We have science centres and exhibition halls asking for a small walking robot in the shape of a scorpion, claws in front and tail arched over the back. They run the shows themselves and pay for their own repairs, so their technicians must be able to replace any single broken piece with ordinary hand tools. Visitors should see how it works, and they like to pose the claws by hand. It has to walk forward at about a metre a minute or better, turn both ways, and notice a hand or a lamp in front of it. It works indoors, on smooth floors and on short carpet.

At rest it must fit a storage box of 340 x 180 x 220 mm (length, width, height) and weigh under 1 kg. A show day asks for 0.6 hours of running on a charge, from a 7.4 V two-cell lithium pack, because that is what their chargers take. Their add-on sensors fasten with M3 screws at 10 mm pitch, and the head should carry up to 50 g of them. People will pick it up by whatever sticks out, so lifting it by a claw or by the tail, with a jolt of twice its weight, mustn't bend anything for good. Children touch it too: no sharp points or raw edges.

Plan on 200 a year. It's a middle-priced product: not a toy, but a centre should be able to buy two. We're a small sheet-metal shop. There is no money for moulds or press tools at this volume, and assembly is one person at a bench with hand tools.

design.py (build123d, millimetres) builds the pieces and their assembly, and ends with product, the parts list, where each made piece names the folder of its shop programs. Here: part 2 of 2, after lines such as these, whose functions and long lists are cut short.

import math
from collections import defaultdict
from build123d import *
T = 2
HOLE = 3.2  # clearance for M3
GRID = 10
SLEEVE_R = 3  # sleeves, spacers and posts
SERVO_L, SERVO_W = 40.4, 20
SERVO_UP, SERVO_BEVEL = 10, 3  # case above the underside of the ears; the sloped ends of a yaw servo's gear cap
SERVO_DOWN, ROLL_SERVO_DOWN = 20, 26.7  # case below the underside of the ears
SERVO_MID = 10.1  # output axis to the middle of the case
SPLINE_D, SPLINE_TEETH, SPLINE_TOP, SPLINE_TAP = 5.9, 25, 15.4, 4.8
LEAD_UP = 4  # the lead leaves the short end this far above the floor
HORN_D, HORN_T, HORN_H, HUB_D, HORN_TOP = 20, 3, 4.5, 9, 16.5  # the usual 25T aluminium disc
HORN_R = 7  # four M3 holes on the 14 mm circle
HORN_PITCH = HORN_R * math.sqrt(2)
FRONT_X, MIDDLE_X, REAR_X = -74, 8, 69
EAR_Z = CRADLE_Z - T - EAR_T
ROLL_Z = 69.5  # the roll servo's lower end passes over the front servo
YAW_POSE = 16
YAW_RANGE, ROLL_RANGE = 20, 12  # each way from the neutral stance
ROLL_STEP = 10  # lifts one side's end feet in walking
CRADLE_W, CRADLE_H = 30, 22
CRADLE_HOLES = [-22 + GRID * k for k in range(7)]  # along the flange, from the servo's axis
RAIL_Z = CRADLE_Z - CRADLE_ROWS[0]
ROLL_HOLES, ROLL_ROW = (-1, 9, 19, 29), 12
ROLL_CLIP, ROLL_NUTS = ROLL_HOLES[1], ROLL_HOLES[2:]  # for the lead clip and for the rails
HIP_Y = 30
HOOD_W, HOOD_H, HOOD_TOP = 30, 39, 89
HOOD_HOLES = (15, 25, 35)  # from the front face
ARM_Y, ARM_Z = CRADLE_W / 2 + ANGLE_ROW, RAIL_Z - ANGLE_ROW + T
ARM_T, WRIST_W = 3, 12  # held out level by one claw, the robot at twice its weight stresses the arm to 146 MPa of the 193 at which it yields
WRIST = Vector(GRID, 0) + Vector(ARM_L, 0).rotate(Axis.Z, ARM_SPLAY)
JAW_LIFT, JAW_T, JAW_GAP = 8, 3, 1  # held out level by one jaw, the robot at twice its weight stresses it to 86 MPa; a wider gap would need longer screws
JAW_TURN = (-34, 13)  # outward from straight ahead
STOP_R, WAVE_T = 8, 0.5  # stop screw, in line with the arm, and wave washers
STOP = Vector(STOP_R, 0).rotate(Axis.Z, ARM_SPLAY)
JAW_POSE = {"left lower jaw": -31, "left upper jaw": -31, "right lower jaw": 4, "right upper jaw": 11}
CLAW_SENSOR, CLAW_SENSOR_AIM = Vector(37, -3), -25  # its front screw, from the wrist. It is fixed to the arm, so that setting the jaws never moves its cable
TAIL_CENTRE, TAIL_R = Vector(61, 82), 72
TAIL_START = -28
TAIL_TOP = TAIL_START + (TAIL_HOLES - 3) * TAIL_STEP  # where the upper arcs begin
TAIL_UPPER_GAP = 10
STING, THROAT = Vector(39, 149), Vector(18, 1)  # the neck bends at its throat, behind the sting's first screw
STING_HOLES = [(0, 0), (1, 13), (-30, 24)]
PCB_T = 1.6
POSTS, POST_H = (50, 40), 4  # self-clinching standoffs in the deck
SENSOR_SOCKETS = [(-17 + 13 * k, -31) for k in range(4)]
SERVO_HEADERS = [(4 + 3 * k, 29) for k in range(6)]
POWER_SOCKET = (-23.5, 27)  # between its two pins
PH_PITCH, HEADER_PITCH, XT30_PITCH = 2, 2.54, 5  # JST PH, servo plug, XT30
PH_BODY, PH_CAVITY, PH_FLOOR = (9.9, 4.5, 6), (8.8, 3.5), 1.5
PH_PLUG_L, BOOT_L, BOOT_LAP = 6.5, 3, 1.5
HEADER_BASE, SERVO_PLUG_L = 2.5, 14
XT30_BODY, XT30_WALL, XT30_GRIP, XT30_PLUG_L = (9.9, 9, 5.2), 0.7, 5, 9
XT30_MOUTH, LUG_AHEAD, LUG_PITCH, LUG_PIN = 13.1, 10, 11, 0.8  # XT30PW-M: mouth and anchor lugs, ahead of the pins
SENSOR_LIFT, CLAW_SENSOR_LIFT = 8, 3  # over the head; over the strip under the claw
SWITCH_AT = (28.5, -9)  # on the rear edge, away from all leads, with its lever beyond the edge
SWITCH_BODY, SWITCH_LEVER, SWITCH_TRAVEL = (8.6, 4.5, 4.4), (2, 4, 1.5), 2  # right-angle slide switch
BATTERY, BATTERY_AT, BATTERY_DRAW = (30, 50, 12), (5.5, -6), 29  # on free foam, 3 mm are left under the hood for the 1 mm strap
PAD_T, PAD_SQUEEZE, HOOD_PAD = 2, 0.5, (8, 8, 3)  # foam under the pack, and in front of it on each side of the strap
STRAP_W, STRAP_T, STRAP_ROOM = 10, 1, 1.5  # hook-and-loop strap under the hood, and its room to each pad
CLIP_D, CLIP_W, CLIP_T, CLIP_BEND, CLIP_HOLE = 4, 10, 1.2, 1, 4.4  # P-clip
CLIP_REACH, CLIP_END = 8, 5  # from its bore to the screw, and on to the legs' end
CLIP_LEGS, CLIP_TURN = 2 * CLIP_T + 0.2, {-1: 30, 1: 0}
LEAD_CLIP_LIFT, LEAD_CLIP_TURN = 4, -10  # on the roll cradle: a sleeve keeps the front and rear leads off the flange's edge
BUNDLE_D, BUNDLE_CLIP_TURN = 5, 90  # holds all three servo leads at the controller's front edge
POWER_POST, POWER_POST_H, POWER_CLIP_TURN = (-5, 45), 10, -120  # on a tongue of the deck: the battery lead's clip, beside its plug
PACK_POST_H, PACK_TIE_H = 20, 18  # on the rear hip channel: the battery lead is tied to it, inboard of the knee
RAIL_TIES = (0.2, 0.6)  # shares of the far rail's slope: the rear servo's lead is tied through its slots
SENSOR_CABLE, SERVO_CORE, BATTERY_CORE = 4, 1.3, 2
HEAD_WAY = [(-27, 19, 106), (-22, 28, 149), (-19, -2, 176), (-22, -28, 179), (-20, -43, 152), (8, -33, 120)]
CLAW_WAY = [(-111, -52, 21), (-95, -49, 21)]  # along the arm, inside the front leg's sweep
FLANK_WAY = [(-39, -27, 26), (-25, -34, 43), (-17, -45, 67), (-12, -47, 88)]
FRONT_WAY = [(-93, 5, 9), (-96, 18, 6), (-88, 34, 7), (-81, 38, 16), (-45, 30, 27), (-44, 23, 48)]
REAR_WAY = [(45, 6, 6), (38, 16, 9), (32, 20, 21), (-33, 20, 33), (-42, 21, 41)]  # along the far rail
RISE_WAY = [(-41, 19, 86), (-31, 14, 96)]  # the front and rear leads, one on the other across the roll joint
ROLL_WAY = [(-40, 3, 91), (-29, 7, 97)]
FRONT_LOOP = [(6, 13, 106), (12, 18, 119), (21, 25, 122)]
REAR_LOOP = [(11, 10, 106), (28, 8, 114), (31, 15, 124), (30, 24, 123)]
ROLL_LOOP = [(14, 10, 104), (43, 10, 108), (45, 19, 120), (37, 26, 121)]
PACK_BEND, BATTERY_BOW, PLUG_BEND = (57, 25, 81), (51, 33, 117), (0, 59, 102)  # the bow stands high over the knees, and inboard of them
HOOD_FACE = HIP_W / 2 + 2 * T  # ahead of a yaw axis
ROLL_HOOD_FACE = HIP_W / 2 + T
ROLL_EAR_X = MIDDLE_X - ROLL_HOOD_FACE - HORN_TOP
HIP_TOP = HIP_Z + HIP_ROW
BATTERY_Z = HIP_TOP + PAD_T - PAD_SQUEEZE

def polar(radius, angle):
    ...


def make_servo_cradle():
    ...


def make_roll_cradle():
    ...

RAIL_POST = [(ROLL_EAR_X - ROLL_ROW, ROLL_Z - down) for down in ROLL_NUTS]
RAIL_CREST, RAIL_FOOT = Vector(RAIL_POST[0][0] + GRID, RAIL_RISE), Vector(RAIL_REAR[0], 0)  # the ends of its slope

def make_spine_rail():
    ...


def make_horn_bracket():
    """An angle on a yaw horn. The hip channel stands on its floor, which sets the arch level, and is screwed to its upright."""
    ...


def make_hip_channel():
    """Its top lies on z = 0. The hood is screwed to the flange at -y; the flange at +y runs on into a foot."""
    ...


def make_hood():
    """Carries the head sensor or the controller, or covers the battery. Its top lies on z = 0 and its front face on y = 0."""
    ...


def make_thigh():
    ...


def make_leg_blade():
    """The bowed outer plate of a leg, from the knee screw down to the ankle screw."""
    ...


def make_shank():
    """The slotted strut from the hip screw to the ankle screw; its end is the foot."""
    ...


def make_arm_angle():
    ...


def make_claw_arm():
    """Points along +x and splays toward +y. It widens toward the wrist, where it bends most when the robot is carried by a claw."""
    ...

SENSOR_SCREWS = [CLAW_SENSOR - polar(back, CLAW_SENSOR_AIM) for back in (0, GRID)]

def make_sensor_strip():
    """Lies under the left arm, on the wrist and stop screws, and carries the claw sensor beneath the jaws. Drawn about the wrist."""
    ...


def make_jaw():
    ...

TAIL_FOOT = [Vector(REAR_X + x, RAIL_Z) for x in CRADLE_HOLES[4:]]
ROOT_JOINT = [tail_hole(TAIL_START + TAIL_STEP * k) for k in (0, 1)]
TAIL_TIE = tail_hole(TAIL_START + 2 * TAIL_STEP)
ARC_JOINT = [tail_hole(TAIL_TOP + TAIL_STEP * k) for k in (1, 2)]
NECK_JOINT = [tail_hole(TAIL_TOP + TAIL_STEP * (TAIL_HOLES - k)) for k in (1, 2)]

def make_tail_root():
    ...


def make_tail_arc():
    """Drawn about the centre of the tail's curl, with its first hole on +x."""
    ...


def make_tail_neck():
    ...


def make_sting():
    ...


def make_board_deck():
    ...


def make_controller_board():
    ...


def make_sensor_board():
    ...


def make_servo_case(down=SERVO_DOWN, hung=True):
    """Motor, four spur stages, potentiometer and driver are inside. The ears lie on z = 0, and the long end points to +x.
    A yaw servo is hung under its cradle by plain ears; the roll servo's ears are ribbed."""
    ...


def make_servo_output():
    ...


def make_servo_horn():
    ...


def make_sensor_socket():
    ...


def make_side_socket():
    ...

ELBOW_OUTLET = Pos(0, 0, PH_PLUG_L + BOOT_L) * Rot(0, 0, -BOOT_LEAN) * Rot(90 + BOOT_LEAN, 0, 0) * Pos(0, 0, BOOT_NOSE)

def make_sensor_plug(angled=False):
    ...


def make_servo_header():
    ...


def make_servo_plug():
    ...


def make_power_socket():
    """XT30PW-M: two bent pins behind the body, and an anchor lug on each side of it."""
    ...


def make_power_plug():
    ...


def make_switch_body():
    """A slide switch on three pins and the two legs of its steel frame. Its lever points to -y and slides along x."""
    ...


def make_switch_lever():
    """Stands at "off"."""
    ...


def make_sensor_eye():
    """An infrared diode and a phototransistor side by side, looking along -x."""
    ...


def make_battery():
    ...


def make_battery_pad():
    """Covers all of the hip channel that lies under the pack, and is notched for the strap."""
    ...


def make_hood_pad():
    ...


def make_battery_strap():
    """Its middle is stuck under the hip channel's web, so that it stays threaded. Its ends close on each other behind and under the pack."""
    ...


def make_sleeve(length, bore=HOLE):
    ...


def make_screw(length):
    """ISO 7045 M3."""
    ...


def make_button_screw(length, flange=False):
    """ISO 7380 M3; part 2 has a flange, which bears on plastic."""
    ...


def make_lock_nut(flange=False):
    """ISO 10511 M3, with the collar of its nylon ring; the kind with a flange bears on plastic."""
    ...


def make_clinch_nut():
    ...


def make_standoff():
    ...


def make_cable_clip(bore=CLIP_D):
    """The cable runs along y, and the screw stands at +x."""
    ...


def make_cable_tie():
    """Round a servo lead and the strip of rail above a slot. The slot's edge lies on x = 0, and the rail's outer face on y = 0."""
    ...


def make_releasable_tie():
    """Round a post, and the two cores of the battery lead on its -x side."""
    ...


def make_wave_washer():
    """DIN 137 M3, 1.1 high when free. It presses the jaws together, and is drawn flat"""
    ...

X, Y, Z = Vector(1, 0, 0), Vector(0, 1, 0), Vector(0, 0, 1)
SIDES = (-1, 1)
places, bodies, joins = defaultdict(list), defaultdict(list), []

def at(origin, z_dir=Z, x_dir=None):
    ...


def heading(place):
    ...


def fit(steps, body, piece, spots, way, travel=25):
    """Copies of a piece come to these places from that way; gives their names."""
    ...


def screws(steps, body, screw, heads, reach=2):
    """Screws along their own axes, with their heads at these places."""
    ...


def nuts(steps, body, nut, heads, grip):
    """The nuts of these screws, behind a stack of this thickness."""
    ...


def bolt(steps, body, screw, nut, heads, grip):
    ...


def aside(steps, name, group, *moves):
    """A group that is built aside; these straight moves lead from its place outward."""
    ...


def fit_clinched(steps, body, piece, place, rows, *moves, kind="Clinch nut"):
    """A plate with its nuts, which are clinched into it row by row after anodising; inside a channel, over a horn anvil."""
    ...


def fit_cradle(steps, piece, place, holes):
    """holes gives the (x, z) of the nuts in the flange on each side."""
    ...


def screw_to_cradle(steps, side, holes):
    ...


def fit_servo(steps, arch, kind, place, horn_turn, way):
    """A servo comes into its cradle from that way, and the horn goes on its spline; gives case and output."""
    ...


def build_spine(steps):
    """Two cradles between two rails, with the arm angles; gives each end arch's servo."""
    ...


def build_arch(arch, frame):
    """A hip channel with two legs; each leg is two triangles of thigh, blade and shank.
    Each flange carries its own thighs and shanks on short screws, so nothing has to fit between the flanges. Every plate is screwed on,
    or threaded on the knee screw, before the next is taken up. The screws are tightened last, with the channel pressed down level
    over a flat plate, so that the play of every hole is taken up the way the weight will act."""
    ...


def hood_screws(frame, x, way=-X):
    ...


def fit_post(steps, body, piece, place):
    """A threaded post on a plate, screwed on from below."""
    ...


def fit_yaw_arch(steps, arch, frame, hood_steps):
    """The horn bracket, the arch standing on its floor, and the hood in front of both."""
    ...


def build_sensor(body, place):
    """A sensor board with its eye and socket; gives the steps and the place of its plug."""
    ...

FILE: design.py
def build_controller(place):
    """The board with its connectors and its main switch; gives the steps and the names of its sockets."""
    steps, top = [], place * Pos(0, 0, PCB_T)
    board, = fit(steps, "middle arch", "Controller board", [place], Z)
    sockets = {piece: fit(steps, "middle arch", piece, [top * Pos(*spot) for spot in spots], Z) for piece, spots in (("Sensor socket", SENSOR_SOCKETS), ("Servo header", SERVO_HEADERS), ("Power socket", [POWER_SOCKET]))}
    switch = [fit([], body, piece, [top * Location(SWITCH_AT, 90)], Z)[0] for body, piece in (("middle arch", "Switch body"), ("switch lever", "Switch lever"))]
    steps.append({"put": switch, "from": list(Z), "travel": 25})
    joins.extend([part, board, "solder"] for names in (*sockets.values(), switch[:1]) for part in names)
    return steps, sockets


ROLL_SERVO = at((ROLL_EAR_X, 0, ROLL_Z), X, -Z)
DECK = Pos(MIDDLE_X + HOOD_HOLES[0] + GRID / 2 - ROLL_HOOD_FACE, 0, HOOD_TOP)
BOARD_TOP = DECK * Pos(0, 0, T + POST_H + PCB_T)
BOARD_POSTS = [Pos(i * POSTS[0] / 2, j * POSTS[1] / 2) for i in SIDES for j in SIDES]
PACK_POST = Pos(0, HIP_Y, HIP_TOP)

# The seat of each clip, at its screw, with the loop toward -x. The arms' clips hold the claw sensor's cable on the left, and the front servo's lead on the right.
ARM_CLIPS = {side: at((FRONT_X + CRADLE_HOLES[3], side * ARM_Y, ARM_Z + ARM_T), Z, -Y * side) * Rot(0, 0, CLIP_TURN[side]) for side in SIDES}
LEAD_CLIP = at((ROLL_EAR_X - ROLL_ROW, CRADLE_W / 2 + LEAD_CLIP_LIFT, ROLL_Z - ROLL_CLIP), Y, X) * Rot(0, 0, -LEAD_CLIP_TURN)
BUNDLE_CLIP = BOARD_TOP * BOARD_POSTS[1] * Rot(0, 0, BUNDLE_CLIP_TURN)
POWER_CLIP = DECK * Pos(*POWER_POST, T + POWER_POST_H) * Rot(0, 0, POWER_CLIP_TURN)


def clip_at(seat, bore=CLIP_D):
    return seat * Pos(-bore / 2 - CLIP_REACH, 0)


def rail_tie(share):
    """On the far rail's outer face, at the upper edge of a slot, with its z forward along the slope."""
    spot, slope = RAIL_CREST + (RAIL_FOOT - RAIL_CREST) * share, (RAIL_FOOT - RAIL_CREST).normalized()
    return at((spot.X, CRADLE_W / 2 + T, RAIL_Z + spot.Y), (-slope.X, 0, -slope.Y), Vector(-slope.Y, 0, slope.X)) * Pos(HOLE / 2, 0)


def fit_claw_sensor(steps, wrist):
    """The strip with its sensor comes under the arm, whose underside at the wrist is this place; gives the place of the plug."""
    group = []
    board = wrist * Pos(CLAW_SENSOR + Z * CLAW_SENSOR_LIFT) * Rot(0, 0, 180 + CLAW_SENSOR_AIM)
    fit_clinched(group, "spine", "Sensor strip", wrist * Pos(0, 0, -T / 2), [[wrist * at(spot - Z * T, -Z) for spot in SENSOR_SCREWS]], Z * 25)
    fit(group, "spine", f"Sleeve {CLAW_SENSOR_LIFT}", [wrist * Pos(spot) for spot in SENSOR_SCREWS], Z)
    sensor, plug = build_sensor("spine", board)
    aside(group, "claw sensor", sensor, Z * 20)
    screws(group, "spine", "Screw M3x8", [board * Pos(x, 0, PCB_T) for x in (0, GRID)])
    aside(steps, "claw sensor on its strip", group, -Z * 30)
    return plug


def fit_claw(steps, side, name):
    """An arm on its angle, and two jaws that turn stiffly on the wrist screw. The left arm carries a sensor under its jaws.
    Wrist and stop screw run through threaded posts: turning them sets the friction, and their nuts then lock the posts to the arm."""
    arm = at((FRONT_X + CRADLE_HOLES[3], side * ARM_Y, ARM_Z + ARM_T / 2), -Z * side, -X)
    wrist = (arm * Pos(WRIST)).position + Z * ARM_T / 2
    posts = [Pos(wrist), Pos((arm * Pos(WRIST + STOP)).position + Z * ARM_T / 2)]
    lower, upper, top = JAW_LIFT, JAW_LIFT + JAW_T + JAW_GAP, JAW_LIFT + 2 * JAW_T + JAW_GAP  # above the arm
    claw, jaws = [], {}

    def on_posts(height):
        return [post * Pos(0, 0, height) for post in posts]

    stop = screws(claw, "spine", "Screw M3x25", on_posts(top + WAVE_T))[1]  # the claw is stacked on these, head down
    fit(claw, "spine", "Wave washer", on_posts(top), -Z)
    for level, height, spacer, gap in (("upper", upper, f"Sleeve {JAW_GAP}", JAW_GAP), ("lower", lower, "Wrist post", JAW_LIFT)):
        body = f"{name} {level} jaw"
        plate, = fit(claw, body, "Jaw", [at(wrist + Z * (height + JAW_T / 2), -Z * side, polar(1, 180 - side * JAW_POSE[body]))], -Z)
        sleeve = fit(claw, "spine", spacer, on_posts(height - gap), -Z)[0]
        jaws[body] = {"at": list(wrist), "side": side, "sleeve": sleeve, "jaw": plate, "stop": stop}
    fit(claw, "spine", "Claw arm", [arm], -Z)
    plug = fit_claw_sensor(claw, arm * Pos(WRIST - Z * ARM_T / 2)) if name == "left" else None
    nuts(claw, "spine", "Lock nut", on_posts(0), ARM_T + T if plug else ARM_T)
    aside(steps, name + " claw", claw, Z * 40)
    bolt(steps, "spine", "Screw M3x10", "Lock nut", [Pos((arm * Pos(GRID, 0)).position + Z * ARM_T / 2)], ARM_T + T)
    fit(steps, "spine", "Cable clip", [clip_at(ARM_CLIPS[side])], Z)
    bolt(steps, "spine", "Flange screw M3x14", "Lock nut", [ARM_CLIPS[side] * Pos(0, 0, CLIP_LEGS)], CLIP_LEGS + ARM_T + T)
    return jaws, plug


def fit_tail(steps):
    """Pairs of plates that step inward from the root plates to the sting, stacked on their screws from the near side.
    Aluminium spacers carry the joints of the arcs; the nylon sleeves only keep plates apart."""
    tail, tip, lower, upper = [], [], CRADLE_W / 2 - T, TAIL_UPPER_GAP / 2  # inner faces of the arcs

    def across(points, y, way=Y):
        return [at((Vector(p).X, y, Vector(p).Y), way) for p in points]

    def arc(group, y, start):
        fit(group, "spine", "Tail arc", [across([TAIL_CENTRE], y, -Y)[0] * Rot(0, 0, start)], Y, 35)

    def base(side):
        """A root plate with its lower arc, bolted together while both faces lie open."""
        group = []
        fit(group, "spine", "Tail root", across(TAIL_FOOT[:1], side * (CRADLE_W + T) / 2, -Y), Y * side)
        fit(group, "spine", "Tail arc", [across([TAIL_CENTRE], side * (lower + T / 2), -Y)[0] * Rot(0, 0, TAIL_START)], -Y * side)
        bolt(group, "spine", "Screw M3x10", "Lock nut", across(ROOT_JOINT, side * (CRADLE_W / 2 + T), Y * side), 2 * T)
        aside(tail, "near tail base" if side < 0 else "far tail base", group, Y * side * 25)

    sting = [STING + hole for hole in STING_HOLES]
    fit(tip, "spine", "Sting", across([STING], -1.5 * T, -Y), -Y)
    screws(tip, "spine", "Screw M3x14", across(sting, -2 * T, -Y))
    for side in SIDES:
        fit(tip, "spine", "Tail neck", across([STING], side * T / 2, -Y), Y)
    fit(tip, "spine", "Sleeve 4", across(sting[2:], -T), Y)
    fit(tip, "spine", "Sting", across([STING], 1.5 * T, -Y), Y)
    nuts(tip, "spine", "Lock nut", across(sting, -2 * T, -Y), 4 * T)

    long_heads, neck_heads = across([*ARC_JOINT, TAIL_TIE], -lower - T, -Y), across(NECK_JOINT, -upper - T, -Y)
    base(-1)
    screws(tail, "spine", "Screw M3x35", long_heads)
    fit(tail, "spine", "Spacer 6", across(ARC_JOINT, -lower), Y, 35)
    arc(tail, -upper - T / 2, TAIL_TOP)
    screws(tail, "spine", "Screw M3x20", neck_heads)
    fit(tail, "spine", "Spacer 3", across(NECK_JOINT, -upper), Y)
    aside(tail, "sting", tip, Y * 25)
    fit(tail, "spine", "Spacer 3", across(NECK_JOINT, T), Y)
    fit(tail, "spine", "Spacer 10", across(ARC_JOINT, -upper), Y, 35)
    arc(tail, upper + T / 2, TAIL_TOP)
    nuts(tail, "spine", "Lock nut", neck_heads, 2 * (upper + T))
    fit(tail, "spine", "Spacer 6", across(ARC_JOINT, upper + T), Y)
    fit(tail, "spine", "Sleeve 16", across([TAIL_TIE], -lower), Y, 35)
    fit(tail, "spine", "Sleeve 10", across([TAIL_TIE], lower, -Y), Y)
    base(1)
    nuts(tail, "spine", "Lock nut", long_heads, CRADLE_W)
    aside(steps, "tail", tail, X * 45, Z * 110)
    for side in SIDES:
        screw_to_cradle(steps, side, [(p.X, p.Y) for p in TAIL_FOOT[::2]])


def fit_middle_arch(steps, frame):
    """Arch, hood, controller and roll servo are built aside, and lowered between the rails as one; gives the servo and the board's sockets."""
    body, hood, arch, tower = "middle arch", [], [], []
    board, sockets = build_controller(BOARD_TOP * Pos(0, 0, -PCB_T))
    fit(hood, body, "Hood", [frame * at((-ROLL_HOOD_FACE, 0, HOOD_TOP), -Z, Y)], Z)
    fit_clinched(hood, body, "Board deck", DECK * Pos(0, 0, T / 2), [[DECK * post for post in BOARD_POSTS]], Z * 25, kind="Standoff")
    bolt(hood, body, "Screw M3x10", "Lock nut", [frame * Pos(x - ROLL_HOOD_FACE, 0, HOOD_TOP + T) for x in HOOD_HOLES[::2]], 2 * T)
    fit_post(hood, body, "Power post", DECK * Pos(*POWER_POST, T))
    aside(hood, "controller", board, Z * 20)
    screws(hood, body, "Screw M3x6", [BOARD_TOP * post for post in (BOARD_POSTS[0], *BOARD_POSTS[2:])])  # the fourth comes with the servo leads' clip

    arch += build_arch(body, frame)
    aside(arch, "middle hood", hood, Z * 45)
    screws(arch, body, "Screw M3x6", hood_screws(frame, -ROLL_HOOD_FACE))

    rail_nuts = [(x, ROLL_ROW) for x in ROLL_NUTS]
    fit_cradle(tower, "Roll cradle", ROLL_SERVO * Rot(180, 0, 0), {1: rail_nuts, -1: [*rail_nuts, (ROLL_CLIP, ROLL_ROW)]})
    servo = fit_servo(tower, body, "Roll servo", ROLL_SERVO, 45, X)
    # Four screws clamp the hood on the horn, metal on metal: they slip at 5 N m. The lower two pass through the channel's windows.
    aside(tower, body, arch, X * 30)
    screws(tower, body, "Button screw M3x6", [ROLL_SERVO * Pos(i * HORN_PITCH / 2, j * HORN_PITCH / 2, HORN_TOP + T) for i in SIDES for j in SIDES], reach=25)
    aside(steps, "roll servo", tower, Z * 110)
    for side in SIDES:
        screw_to_cradle(steps, side, RAIL_POST)
    return servo, sockets


def fit_lead_holders(steps, rear):
    """Each clip is opened, put round its leads and screwed on; the ties come last."""
    fit(steps, "spine", f"Sleeve {LEAD_CLIP_LIFT}", [LEAD_CLIP * Pos(0, 0, -LEAD_CLIP_LIFT)], Y)
    for body, piece, seat, bore, screw in (
            ("spine", "Lead clip", LEAD_CLIP, CLIP_D, "Flange screw M3x10"),
            ("middle arch", "Bundle clip", BUNDLE_CLIP, BUNDLE_D, "Flange screw M3x10"),
            ("middle arch", "Lead clip", POWER_CLIP, CLIP_D, "Flange screw M3x6")):
        fit(steps, body, piece, [clip_at(seat, bore)], heading(seat))
        screws(steps, body, screw, [seat * Pos(0, 0, CLIP_LEGS)])
    for body, piece, spots, holder in (("spine", "Cable tie", [rail_tie(share) for share in RAIL_TIES], "Spine rail-2"), ("rear arch", "Releasable tie", [rear * PACK_POST * Pos(0, 0, PACK_TIE_H)], "Pack post-1")):
        ties = fit([], body, piece, spots, Z)
        steps.append({"put": ties, "in_place": "wound"})
        joins.extend([tie, holder, "tie"] for tie in ties)


def lead(d, colours, *way, pitch=0.0):
    """Cores side by side from an outlet to a plug, through a list of (body, spot). A spot is a free point, or a place where the lead is held:
    there it runs along z, with its cores side by side along y. The cores fan out to the plug's pitch, and are listed in the order of its pins."""
    points = [spot.position if isinstance(spot, Location) else Vector(spot) for _, spot in way]
    stations, side = [], Plane(way[-1][1]).y_dir
    for k, (body, spot) in reversed(list(enumerate(way))):
        if isinstance(spot, Location):
            ahead, side = heading(spot), Plane(spot).y_dir * math.copysign(1, Plane(spot).y_dir.dot(side))
        else:
            ahead = ((points[k] - points[k - 1]).normalized() + (points[k + 1] - points[k]).normalized()).normalized()
            side = (side - ahead * side.dot(ahead)).normalized()
        stations.insert(0, (body, points[k], side * (d if stations else pitch), ahead))
    return [{"d": d, "finish": colour + " plastic", "through": [[body, list(point + offset * (k - (len(colours) - 1) / 2)), list(ahead)] for body, point, offset, ahead in stations]}
            for k, colour in enumerate(colours)]


def on(body, *spots):
    return [(body, spot) for spot in spots]


def through_clip(seat, way, bore=CLIP_D, layer=0, turn=0):
    """Both mouths of a clip, for a lead that runs that way along it. Flat leads lie in layers, counted from the middle."""
    middle = clip_at(seat, bore) * at((0, 0, CLIP_T + bore / 2), Y * way, Z) * Rot(0, 0, turn)
    return [middle * Pos(layer * SERVO_CORE, 0, end * CLIP_W / 2) for end in SIDES]


def servo_outlet(place, down=SERVO_DOWN):
    return place * at((SERVO_MID - SERVO_L / 2 + 1, 0, LEAD_UP - down), -X, Z)


def wiring(rear, ends):
    """All leads end on the controller."""
    back = Rot(180, 0, 0)  # into a plug
    sensor_plugs = [BOARD_TOP * Pos(*spot, PH_FLOOR) * outlet * back for spot, outlet in zip(SENSOR_SOCKETS, (ELBOW_OUTLET, Pos(0, 0, PH_PLUG_L + BOOT_L)))]
    servo_plugs = [BOARD_TOP * Pos(*spot, HEADER_BASE + SERVO_PLUG_L) * Rot(0, 180, 0) for spot in SERVO_HEADERS[2:5]]
    power_plug = BOARD_TOP * Pos(*POWER_SOCKET) * at((0, XT30_MOUTH + XT30_PLUG_L, XT30_BODY[2] / 2), -Y, Z)
    post_side = -SLEEVE_R - BATTERY_CORE / 2
    pack = rear * at((post_side, BATTERY_AT[1] + BATTERY[1] / 2, BATTERY_Z + BATTERY[2] / 2), Y, X)
    tied = rear * PACK_POST * Pos(post_side, 0, PACK_TIE_H)
    on_rail = [rail_tie(share) * Pos(1.5 * SERVO_CORE, SERVO_CORE / 2) * Rot(0, 0, 90) for share in RAIL_TIES[::-1]]

    def servo_lead(outlet, way, layer, loop, plug):
        """Over the spine, across the roll joint into the controller's clip, and in a loop to its plug."""
        return lead(SERVO_CORE, ("white", "red", "black"), *on("spine", outlet, *way), *on("middle arch", *through_clip(BUNDLE_CLIP, -1, BUNDLE_D, layer), *loop, plug), pitch=HEADER_PITCH)  # signal, plus, ground

    def rising(layer):
        return [*through_clip(LEAD_CLIP, -1, layer=layer, turn=90), *[Vector(spot) + (Z - X).normalized() * layer * SERVO_CORE for spot in RISE_WAY]]

    return [
        *lead(SENSOR_CABLE, ["white"], *on("front arch", ends["head sensor"], HEAD_WAY[0]), *on("spine", HEAD_WAY[1]), *on("middle arch", *HEAD_WAY[2:], sensor_plugs[1])),
        *lead(SENSOR_CABLE, ["white"], *on("spine", ends["claw sensor"], *CLAW_WAY, *through_clip(ARM_CLIPS[-1], -1), *FLANK_WAY[:2]), *on("middle arch", *FLANK_WAY[2:], sensor_plugs[0])),
        *servo_lead(servo_outlet(Pos(FRONT_X, 0, EAR_Z)), [*FRONT_WAY[:4], *through_clip(ARM_CLIPS[1], 1), *FRONT_WAY[4:], *rising(0.5)], 1, FRONT_LOOP, servo_plugs[0]),
        *servo_lead(servo_outlet(Pos(REAR_X, 0, EAR_Z)), [*REAR_WAY[:3], *on_rail, *REAR_WAY[3:], *rising(-0.5)], 0, REAR_LOOP, servo_plugs[1]),
        *servo_lead(servo_outlet(ROLL_SERVO, ROLL_SERVO_DOWN), ROLL_WAY, -1, ROLL_LOOP, servo_plugs[2]),
        *lead(BATTERY_CORE, ["black", "black"], *on("rear arch", pack, PACK_BEND, tied), *on("spine", BATTERY_BOW),
              *on("middle arch", *through_clip(POWER_CLIP, -1), PLUG_BEND, power_plug), pitch=XT30_PITCH),
    ]


if __name__ == "__main__":
    order, ends = [], {}
    front, rear = (Pos(x, 0) * Rot(0, 0, YAW_POSE) for x in (FRONT_X, REAR_X))
    middle = Pos(MIDDLE_X, 0)

    motors = build_spine(order)
    left_jaws, ends["claw sensor"] = fit_claw(order, -1, "left")
    jaws = left_jaws | fit_claw(order, 1, "right")[0]

    def head_sensor(steps):
        board = front * Pos(HOOD_HOLES[1] - HOOD_FACE, 0, HOOD_TOP + SENSOR_LIFT)
        heads = [board * Pos(x, 0, PCB_T) for x in (0, GRID)]
        sensor, ends["head sensor"] = build_sensor("front arch", board)
        screws(sensor, "front arch", "Button screw M3x16", heads)
        fit(sensor, "front arch", "Sleeve 8", [board * Pos(x, 0, -SENSOR_LIFT) for x in (0, GRID)], -Z)
        aside(steps, "head sensor", sensor, Z * 20)
        nuts(steps, "front arch", "Lock nut", heads, PCB_T + SENSOR_LIFT + T)

    def battery_bay(steps):
        """Pad and strap go on while the hip channel lies open from above and from both sides: the strap passes straight through its two windows."""
        fit(order, "rear arch", "Battery pad", [rear * Pos(0, BATTERY_AT[1], HIP_TOP)], Z)
        order.append({"put": fit([], "rear arch", "Battery strap", [rear * at((0, 0, HIP_TOP), -Y)], Z), "in_place": "wound"})
        spots = [rear * at((T - HOOD_FACE, side * (STRAP_W / 2 + STRAP_ROOM + HOOD_PAD[0] / 2), BATTERY_Z + BATTERY[2] / 2), X) for side in SIDES]
        joins.extend([pad, "Hood-1", "glue"] for pad in fit(steps, "rear arch", "Hood pad", spots, Plane(rear).x_dir))
        joins.extend([held, "Hip channel-1", "glue"] for held in ("Battery pad-1", "Battery strap-1"))

    # From the rear to the front, so that the driver has a straight way to each hood's screws.
    fit_yaw_arch(order, "rear arch", rear, battery_bay)
    motors["middle arch"], sockets = fit_middle_arch(order, middle)
    fit_yaw_arch(order, "front arch", front, head_sensor)
    fit_tail(order)

    # The pack slides in from behind, between the open ends of the strap. Closed by hand, the strap draws it down and forward on its foam, whatever its thickness.
    pack, = fit([], "rear arch", "Battery", [rear * Pos(*BATTERY_AT, BATTERY_Z)], Z)
    order.append({"put": [pack], "path": [list(Plane(rear).x_dir * BATTERY_DRAW), list(-Plane(rear).y_dir * 2 * BATTERY[1])]})
    joins.append(["Battery strap-1", pack, "tie"])

    for piece, socket, seats, way in (
            ("Angled plug", sockets["Sensor socket"], [BOARD_TOP * Pos(*SENSOR_SOCKETS[0], PH_FLOOR)], Z),
            ("Sensor plug", sockets["Sensor socket"][1:], [BOARD_TOP * Pos(*SENSOR_SOCKETS[1], PH_FLOOR)], Z),
            ("Servo plug", sockets["Servo header"][2:], [BOARD_TOP * Pos(*spot, HEADER_BASE) for spot in SERVO_HEADERS[2:5]], Z),
            ("Pin cap", sockets["Servo header"][:2] + sockets["Servo header"][5:], [BOARD_TOP * Pos(*spot, HEADER_BASE) for spot in SERVO_HEADERS[:2] + SERVO_HEADERS[5:]], Z),  # over the unused pins
            ("Power plug", sockets["Power socket"], [BOARD_TOP * Pos(*POWER_SOCKET) * Pos(0, XT30_MOUTH)], Y)):
        joins.extend([plug, seat, "press"] for plug, seat in zip(fit(order, "middle arch", piece, seats, way, 8), socket))  # plugs hold by their contacts
    fit_lead_holders(order, rear)

    def copies(piece, shape):
        return [place * shape for place in places[piece]]

    assembly = Compound(children=[
        *copies("Servo cradle", make_servo_cradle()),  # Servo cradle
        *copies("Roll cradle", make_roll_cradle()),  # Roll cradle
        *copies("Spine rail", make_spine_rail()),  # Spine rail
        *copies("Horn bracket", make_horn_bracket()),  # Horn bracket
        *copies("Hip channel", make_hip_channel()),  # Hip channel
        *copies("Hood", make_hood()),  # Hood
        *copies("Thigh", make_thigh()),  # Thigh
        *copies("Leg blade", make_leg_blade()),  # Leg blade
        *copies("Shank", make_shank()),  # Shank
        *copies("Arm angle", make_arm_angle()),  # Arm angle
        *copies("Claw arm", make_claw_arm()),  # Claw arm
        *copies("Sensor strip", make_sensor_strip()),  # Sensor strip
        *copies("Jaw", make_jaw()),  # Jaw
        *copies("Tail root", make_tail_root()),  # Tail root
        *copies("Tail arc", make_tail_arc()),  # Tail arc
        *copies("Tail neck", make_tail_neck()),  # Tail neck
        *copies("Sting", make_sting()),  # Sting
        *copies("Board deck", make_board_deck()),  # Board deck
        *copies("Controller board", make_controller_board()),  # Controller board
        *copies("Sensor board", make_sensor_board()),  # Sensor board
        *copies("Servo case", make_servo_case()),  # Servo case
        *copies("Servo output", make_servo_output()),  # Servo output
        *copies("Roll servo case", make_servo_case(ROLL_SERVO_DOWN, hung=False)),  # Roll servo case
        *copies("Roll servo output", make_servo_output()),  # Roll servo output
        *copies("Servo horn", make_servo_horn()),  # Servo horn
        *copies("Battery", make_battery()),  # Battery
        *copies("Battery pad", make_battery_pad()),  # Battery pad
        *copies("Hood pad", make_hood_pad()),  # Hood pad
        *copies("Battery strap", make_battery_strap()),  # Battery strap
        *copies("Sensor eye", make_sensor_eye()),  # Sensor eye
        *copies("Sensor socket", make_sensor_socket()),  # Sensor socket
        *copies("Side socket", make_side_socket()),  # Side socket
        *copies("Sensor plug", make_sensor_plug()),  # Sensor plug
        *copies("Angled plug", make_sensor_plug(angled=True)),  # Angled plug
        *copies("Servo header", make_servo_header()),  # Servo header
        *copies("Servo plug", make_servo_plug()),  # Servo plug
        *copies("Pin cap", make_servo_plug()),  # Pin cap
        *copies("Power socket", make_power_socket()),  # Power socket
        *copies("Power plug", make_power_plug()),  # Power plug
        *copies("Switch body", make_switch_body()),  # Switch body
        *copies("Switch lever", make_switch_lever()),  # Switch lever
        *copies("Sleeve 1", make_sleeve(1)),  # Sleeve 1
        *copies("Sleeve 3", make_sleeve(3)),  # Sleeve 3
        *copies("Sleeve 4", make_sleeve(4)),  # Sleeve 4
        *copies("Sleeve 8", make_sleeve(8)),  # Sleeve 8
        *copies("Sleeve 10", make_sleeve(10)),  # Sleeve 10
        *copies("Sleeve 12", make_sleeve(12)),  # Sleeve 12
        *copies("Sleeve 16", make_sleeve(16)),  # Sleeve 16
        *copies("Spacer 3", make_sleeve(3)),  # Spacer 3
        *copies("Spacer 6", make_sleeve(6)),  # Spacer 6
        *copies("Spacer 10", make_sleeve(10)),  # Spacer 10
        *copies("Wrist post", make_sleeve(JAW_LIFT, bore=3)),  # Wrist post
        *copies("Pack post", make_sleeve(PACK_POST_H, bore=3)),  # Pack post
        *copies("Power post", make_sleeve(POWER_POST_H, bore=3)),  # Power post
        *copies("Standoff", make_standoff()),  # Standoff
        *copies("Cable clip", make_cable_clip()),  # Cable clip
        *copies("Lead clip", make_cable_clip()),  # Lead clip
        *copies("Bundle clip", make_cable_clip(BUNDLE_D)),  # Bundle clip
        *copies("Cable tie", make_cable_tie()),  # Cable tie
        *copies("Releasable tie", make_releasable_tie()),  # Releasable tie
        *copies("Screw M3x6", make_screw(6)),  # Screw M3x6
        *copies("Screw M3x8", make_screw(8)),  # Screw M3x8
        *copies("Screw M3x10", make_screw(10)),  # Screw M3x10
        *copies("Screw M3x14", make_screw(14)),  # Screw M3x14
        *copies("Screw M3x20", make_screw(20)),  # Screw M3x20
        *copies("Screw M3x25", make_screw(25)),  # Screw M3x25
        *copies("Screw M3x30", make_screw(30)),  # Screw M3x30
        *copies("Screw M3x35", make_screw(35)),  # Screw M3x35
        *copies("Button screw M3x5", make_button_screw(5)),  # Button screw M3x5
        *copies("Button screw M3x6", make_button_screw(6)),  # Button screw M3x6
        *copies("Button screw M3x16", make_button_screw(16)),  # Button screw M3x16
        *copies("Flange screw M3x6", make_button_screw(6, flange=True)),  # Flange screw M3x6
        *copies("Flange screw M3x10", make_button_screw(10, flange=True)),  # Flange screw M3x10
        *copies("Flange screw M3x14", make_button_screw(14, flange=True)),  # Flange screw M3x14
        *copies("Clinch nut", make_clinch_nut()),  # Clinch nut
        *copies("Lock nut", make_lock_nut()),  # Lock nut
        *copies("Flange nut", make_lock_nut(flange=True)),  # Flange nut
        *copies("Wave washer", make_wave_washer()),  # Wave washer
    ])

    YAW_SERVO = "hobby servo, low-profile standard size 40 x 20 x 30, metal gears 280:1, two ball bearings, 25T, 4.8 to 6 V, 1.5 A and 0.9 N m stalled at 5.5 V"
    STRONG_SERVO = "hobby servo, standard size 40 x 20 x 37, 20 kg cm class (2 N m at 6.8 V), digital, metal gears, two ball bearings, 25T, 2.1 A and 1.6 N m stalled at 5.5 V"
    MAIN_SWITCH = "slide switch SPDT, 8.6 x 4.4, 2 mm travel, lever 4, right angle"
    PLATES = ["Servo cradle", "Roll cradle", "Spine rail", "Horn bracket", "Hip channel", "Hood", "Thigh", "Leg blade", "Shank", "Arm angle", "Claw arm", "Sensor strip", "Jaw", "Tail root", "Tail arc", "Tail neck", "Sting", "Board deck"]

    def tapped(spot, top, depth):
        return {"male": False, "d": 3, "pitch": 0.5, "from": [spot.X, spot.Y, top], "to": [spot.X, spot.Y, top - depth]}

    def unit(name, material, finish, grams, **more):
        return {"bought": name, "material": material, "finish": finish, "grams": grams, **more}

    def jaw_range(body):
        return [turn - JAW_POSE[body] for turn in JAW_TURN]

    def stance(front_yaw, rear_yaw, roll, seconds):
        return {"move": {"front yaw": front_yaw - YAW_POSE, "rear yaw": rear_yaw - YAW_POSE, "middle roll": roll}, "seconds": seconds}

    def switch(travel):
        return {"move": {"main switch": travel}, "seconds": 0.3}

    # One stride of 34 mm: roll onto a tripod, swing the end arches, roll onto the other tripod, swing them back.
    STRIDE = [stance(YAW_POSE, YAW_POSE, ROLL_STEP, 0.3), stance(-YAW_POSE, -YAW_POSE, ROLL_STEP, 0.5), stance(-YAW_POSE, -YAW_POSE, -ROLL_STEP, 0.3), stance(YAW_POSE, YAW_POSE, -ROLL_STEP, 0.5)]

    def turn(roll):
        """The end arches swing alike on a tripod, which pivots the body about the middle foot. On all six feet they go back one at a time,
        while the other four feet hold the heading. Turns on the two tripods add up to 15 degrees, and their forward and backward steps cancel."""
        return [stance(YAW_POSE, YAW_POSE, roll, 0.2), stance(-YAW_POSE, -YAW_POSE, roll, 0.5), stance(-YAW_POSE, -YAW_POSE, 0, 0.2), stance(YAW_POSE, -YAW_POSE, 0, 0.3), stance(YAW_POSE, YAW_POSE, 0, 0.3)]

    TURN = turn(-ROLL_STEP) + turn(ROLL_STEP)  # to the left; run backward, to the right

    # Handling: carried by a claw or by the sting (twice its weight) or held out sideways by it, pressed on a claw until it tips, a plug pushed home, a jaw set against its stop.
    LOADS = [
        {"on": jaws["left lower jaw"]["jaw"], "newtons": 17, "way": [0, 0, 1]},
        {"on": "Sting-1", "newtons": 17, "way": [0, 0, 1]},
        {"on": "Sting-1", "newtons": 8.5, "way": [0, 1, 0]},
        {"on": jaws["right upper jaw"]["jaw"], "newtons": 8, "way": [0, 0, -1]},
        {"on": "Board deck-1", "newtons": 30, "way": [0, 0, -1]},
        {"joint": "right upper jaw", "newtons": 20},
    ]

    product = {
        "name": "Scorpion walking robot",
        "yearly": 200,
        "pieces": {
            **{name: {"folder": name.lower().replace(" ", "_"), "material": "aluminium 5052-H32", "finish": "aluminium"} for name in PLATES},

            "Controller board": {"folder": "controller_board", "material": "FR4", "finish": "black plastic"},
            "Sensor board": {"folder": "sensor_board", "material": "FR4", "finish": "red plastic"},
            "Servo case": unit(YAW_SERVO, "pa6, glass-filled", "black plastic", 50),
            "Roll servo case": unit(STRONG_SERVO, "pa6, glass-filled", "black plastic", 58.8),
            **{name: unit(servo, "brass", "brass", 1.2, threads=[tapped(Vector(0, 0), SPLINE_TOP, SPLINE_TAP)]) for name, servo in (("Servo output", YAW_SERVO), ("Roll servo output", STRONG_SERVO))},
            "Servo horn": unit("aluminium disc horn 25T, 20 x 4.5, four M3 on 14, matt silver-white", "aluminium", "#f0f0f2 paint", 2.4, threads=[tapped(polar(HORN_R, 90 * k), HORN_TOP, HORN_T) for k in range(4)]),
            "Battery": unit("lithium polymer battery pack 2S 7.4 V 650 mAh 20C, with balancing protection board, thermistor and keyed XT30 lead", "lithium cells in shrink film", "#1e8fe8 plastic", 37),
            "Battery pad": unit(f"self-adhesive foam {PAD_T} mm, cut to size", "foam", "grey rubber", 0.2),
            "Hood pad": unit(f"self-adhesive foam {HOOD_PAD[2]} mm, cut to size", "foam", "grey rubber", 0.03),
            "Battery strap": unit("hook-and-loop battery strap 10 x 130, rubber-faced against slipping, with a self-adhesive patch", "fabric", "black fabric", 0.8),
            "Sensor eye": unit("side-looking reflective sensor, infrared diode 20 mA and phototransistor", "pc", "black plastic", 0.4),
            "Sensor socket": unit("JST PH socket B4B-PH-K, 4 poles, 2 A", "pa6", "white plastic", 0.3),
            "Side socket": unit("JST PH socket S4B-PH-K, side entry, 4 poles, 2 A", "pa6", "white plastic", 0.3),
            "Sensor plug": unit("JST PH plug PHR-4 with shrink boot, 2 A", "pa6", "white plastic", 0.4),
            "Angled plug": unit("JST PH plug PHR-4 with angled boot, 2 A", "pa6", "white plastic", 0.7),
            "Servo header": unit("pin header 1x3, 2.54 mm, 3 A", "pbt", "black plastic", 0.2),
            "Servo plug": unit("servo plug, 3 poles, 2.54 mm, 3 A", "pbt", "black plastic", 0.4),
            "Pin cap": unit("servo plug without a lead, 3 poles, 2.54 mm", "pbt", "black plastic", 0.4),
            "Power socket": unit("XT30PW-M board socket, keyed, side entry, with anchor lugs, 15 A", "pa6", "black plastic", 1.2),
            "Power plug": unit("XT30 plug, 15 A", "pa6", "black plastic", 1.2),
            "Switch body": unit(MAIN_SWITCH, "zinc steel", "zinc steel", 0.37),
            "Switch lever": unit(MAIN_SWITCH, "pom", "black plastic", 0.04),
            **{name: unit(f"round spacer M3 x {name[7:]}, bore 3.2, outside 6, nylon", "pa6", "natural white nylon", round(0.023 * int(name[7:]), 2)) for name in places if name.startswith("Sleeve")},
            **{name: unit(f"aluminium round spacer M3 x {name[7:]}, plain, outside 6", "aluminium", "aluminium", round(0.055 * int(name[7:]), 2)) for name in places if name.startswith("Spacer")},
            # All screws are class 8.8; those without a lock nut have a locking patch, which is not drawn
            **{name: {"bought": "ISO7045 " + name.split()[-1]} for name in places if name.startswith("Screw")},
            **{name: {"bought": "ISO7380 " + name.split()[-1], "finish": "zinc steel"} for name in places if name.startswith("Button")},
            **{f"Flange screw M3x{length}": unit(f"button head screw with flange, ISO 7380-2 M3 x {length}", "steel", "zinc steel", 0.9, threads=[{**tapped(Vector(0, 0), 0, length), "male": True}]) for length in (6, 10, 14)},
            **{name: unit(f"aluminium round spacer M3 x {length}, threaded, outside 6", "aluminium", "aluminium", round(0.06 * length, 2), threads=[tapped(Vector(0, 0), length, length)])
               for name, length in (("Wrist post", JAW_LIFT), ("Pack post", PACK_POST_H), ("Power post", POWER_POST_H))},
            "Standoff": {"bought": f"STANDOFF M3x{T + POST_H}"},
            "Cable clip": unit("nylon P-clip 4 mm, 10 wide, M4, natural", "pa6", "natural white nylon", 0.5, flexible=True),
            "Lead clip": unit("nylon P-clip 4 mm, 10 wide, M4, black", "pa6", "black plastic", 0.5, flexible=True),
            "Bundle clip": unit("nylon P-clip 5 mm, 10 wide, M4, black", "pa6", "black plastic", 0.6, flexible=True),
            "Cable tie": unit("cable tie 2.5 x 100, black nylon", "pa6", "black plastic", 0.2, flexible=True),
            "Releasable tie": unit("releasable cable tie 2.5 x 100, black nylon", "pa6", "black plastic", 0.2, flexible=True),
            "Clinch nut": {"bought": "CLINCH M3"},
            "Lock nut": {"bought": "ISO10511 M3"},
            "Flange nut": unit("nylon-insert flange nut M3, zinc plated", "steel", "zinc steel", 0.6, threads=[tapped(Vector(0, 0), 4, 4)]),
            "Wave washer": {"bought": "DIN137 M3", "finish": "zinc steel"},
        },
        "bodies": dict(bodies),
        "joins": joins,
        "joints": [
            *[{"name": f"{end} yaw", "type": "hinge", "on": "spine", "moves": f"{end} arch", "at": [x, 0, EAR_Z + SERVO_UP], "axis": [0, 0, 1], "range": [-YAW_RANGE - YAW_POSE, YAW_RANGE - YAW_POSE]} for end, x in (("front", FRONT_X), ("rear", REAR_X))],
            {"name": "middle roll", "type": "hinge", "on": "spine", "moves": "middle arch", "at": [ROLL_EAR_X + SERVO_UP, 0, ROLL_Z], "axis": [1, 0, 0], "range": [-ROLL_RANGE, ROLL_RANGE]},
            *[{"name": body, "type": "hinge", "on": "spine", "moves": body, "at": jaw["at"], "axis": [0, 0, -jaw["side"]], "range": jaw_range(body), "holds_by": [jaw["sleeve"], jaw["jaw"]]} for body, jaw in jaws.items()],
            {"name": "main switch", "type": "slide", "on": "middle arch", "moves": "switch lever", "at": list((BOARD_TOP * Pos(*SWITCH_AT, SWITCH_BODY[2] / 2)).position), "axis": [0, 1, 0], "range": [0, SWITCH_TRAVEL]},
        ],
        "stops": [{"joint": body, "at": end, "between": [jaw["jaw"], jaw["stop"]]} for body, jaw in jaws.items() for end in jaw_range(body)],
        # A servo is rated at a third of its stall torque. With the payload the roll servo holds 0.30 N m on a tripod; over a stride it needs
        # 0.30 N m rms on a smooth floor and 0.37 on carpet, with short peaks of 0.5 and 0.75 as the feet slide. A yaw servo needs 0.14 N m rms in a turn.
        "drives": [
            *[{"joint": f"{end} yaw", "by": motors[f"{end} arch"], "rated": 0.3, "peak": 0.9, "speed": 300} for end in ("front", "rear")],
            {"joint": "middle roll", "by": motors["middle arch"], "rated": 0.53, "peak": 1.6, "speed": 300},
        ],
        "tools": [{"on": "Hood-3", "at": list((front * Pos(HOOD_HOLES[0] - HOOD_FACE, 0, HOOD_TOP)).position), "payload_kg": 0.05}],  # an allowance for further sensors on the head
        "balances": True,
        # Battery rail: 2S pack, 7.4 V, 13 A at most, by two 0.75 mm2 cores to the XT30 socket, a 6.3 A fuse, a polarity guard and the main switch, which cuts all drives.
        # Servo rail: 5.5 V 6 A from the controller's buck converter. Logic rail: 5 V 0.2 A from its linear regulator.
        # Front, rear and roll servo (1.5, 1.5 and 2.1 A stalled; driver and potentiometer inside): outputs 3, 4 and 5, each by three 0.33 mm2 cores.
        # Output 3 has a switch that senses the current: the controller opens it when the front servo stalls, for a finger may be caught between leg and claw.
        # Claw and head sensor (5 V 25 mA): inputs 1 and 2, each by a white four-core cable (plus, light, emitter, ground).
        "cables": wiring(rear, ends),
        "order": order,
        "show": [switch(SWITCH_TRAVEL), *STRIDE, *STRIDE, *TURN, switch(0)],
        "spec": {"grams": 864, "volts": 7.4, "run_hours": 0.6, "loads": LOADS},
    }
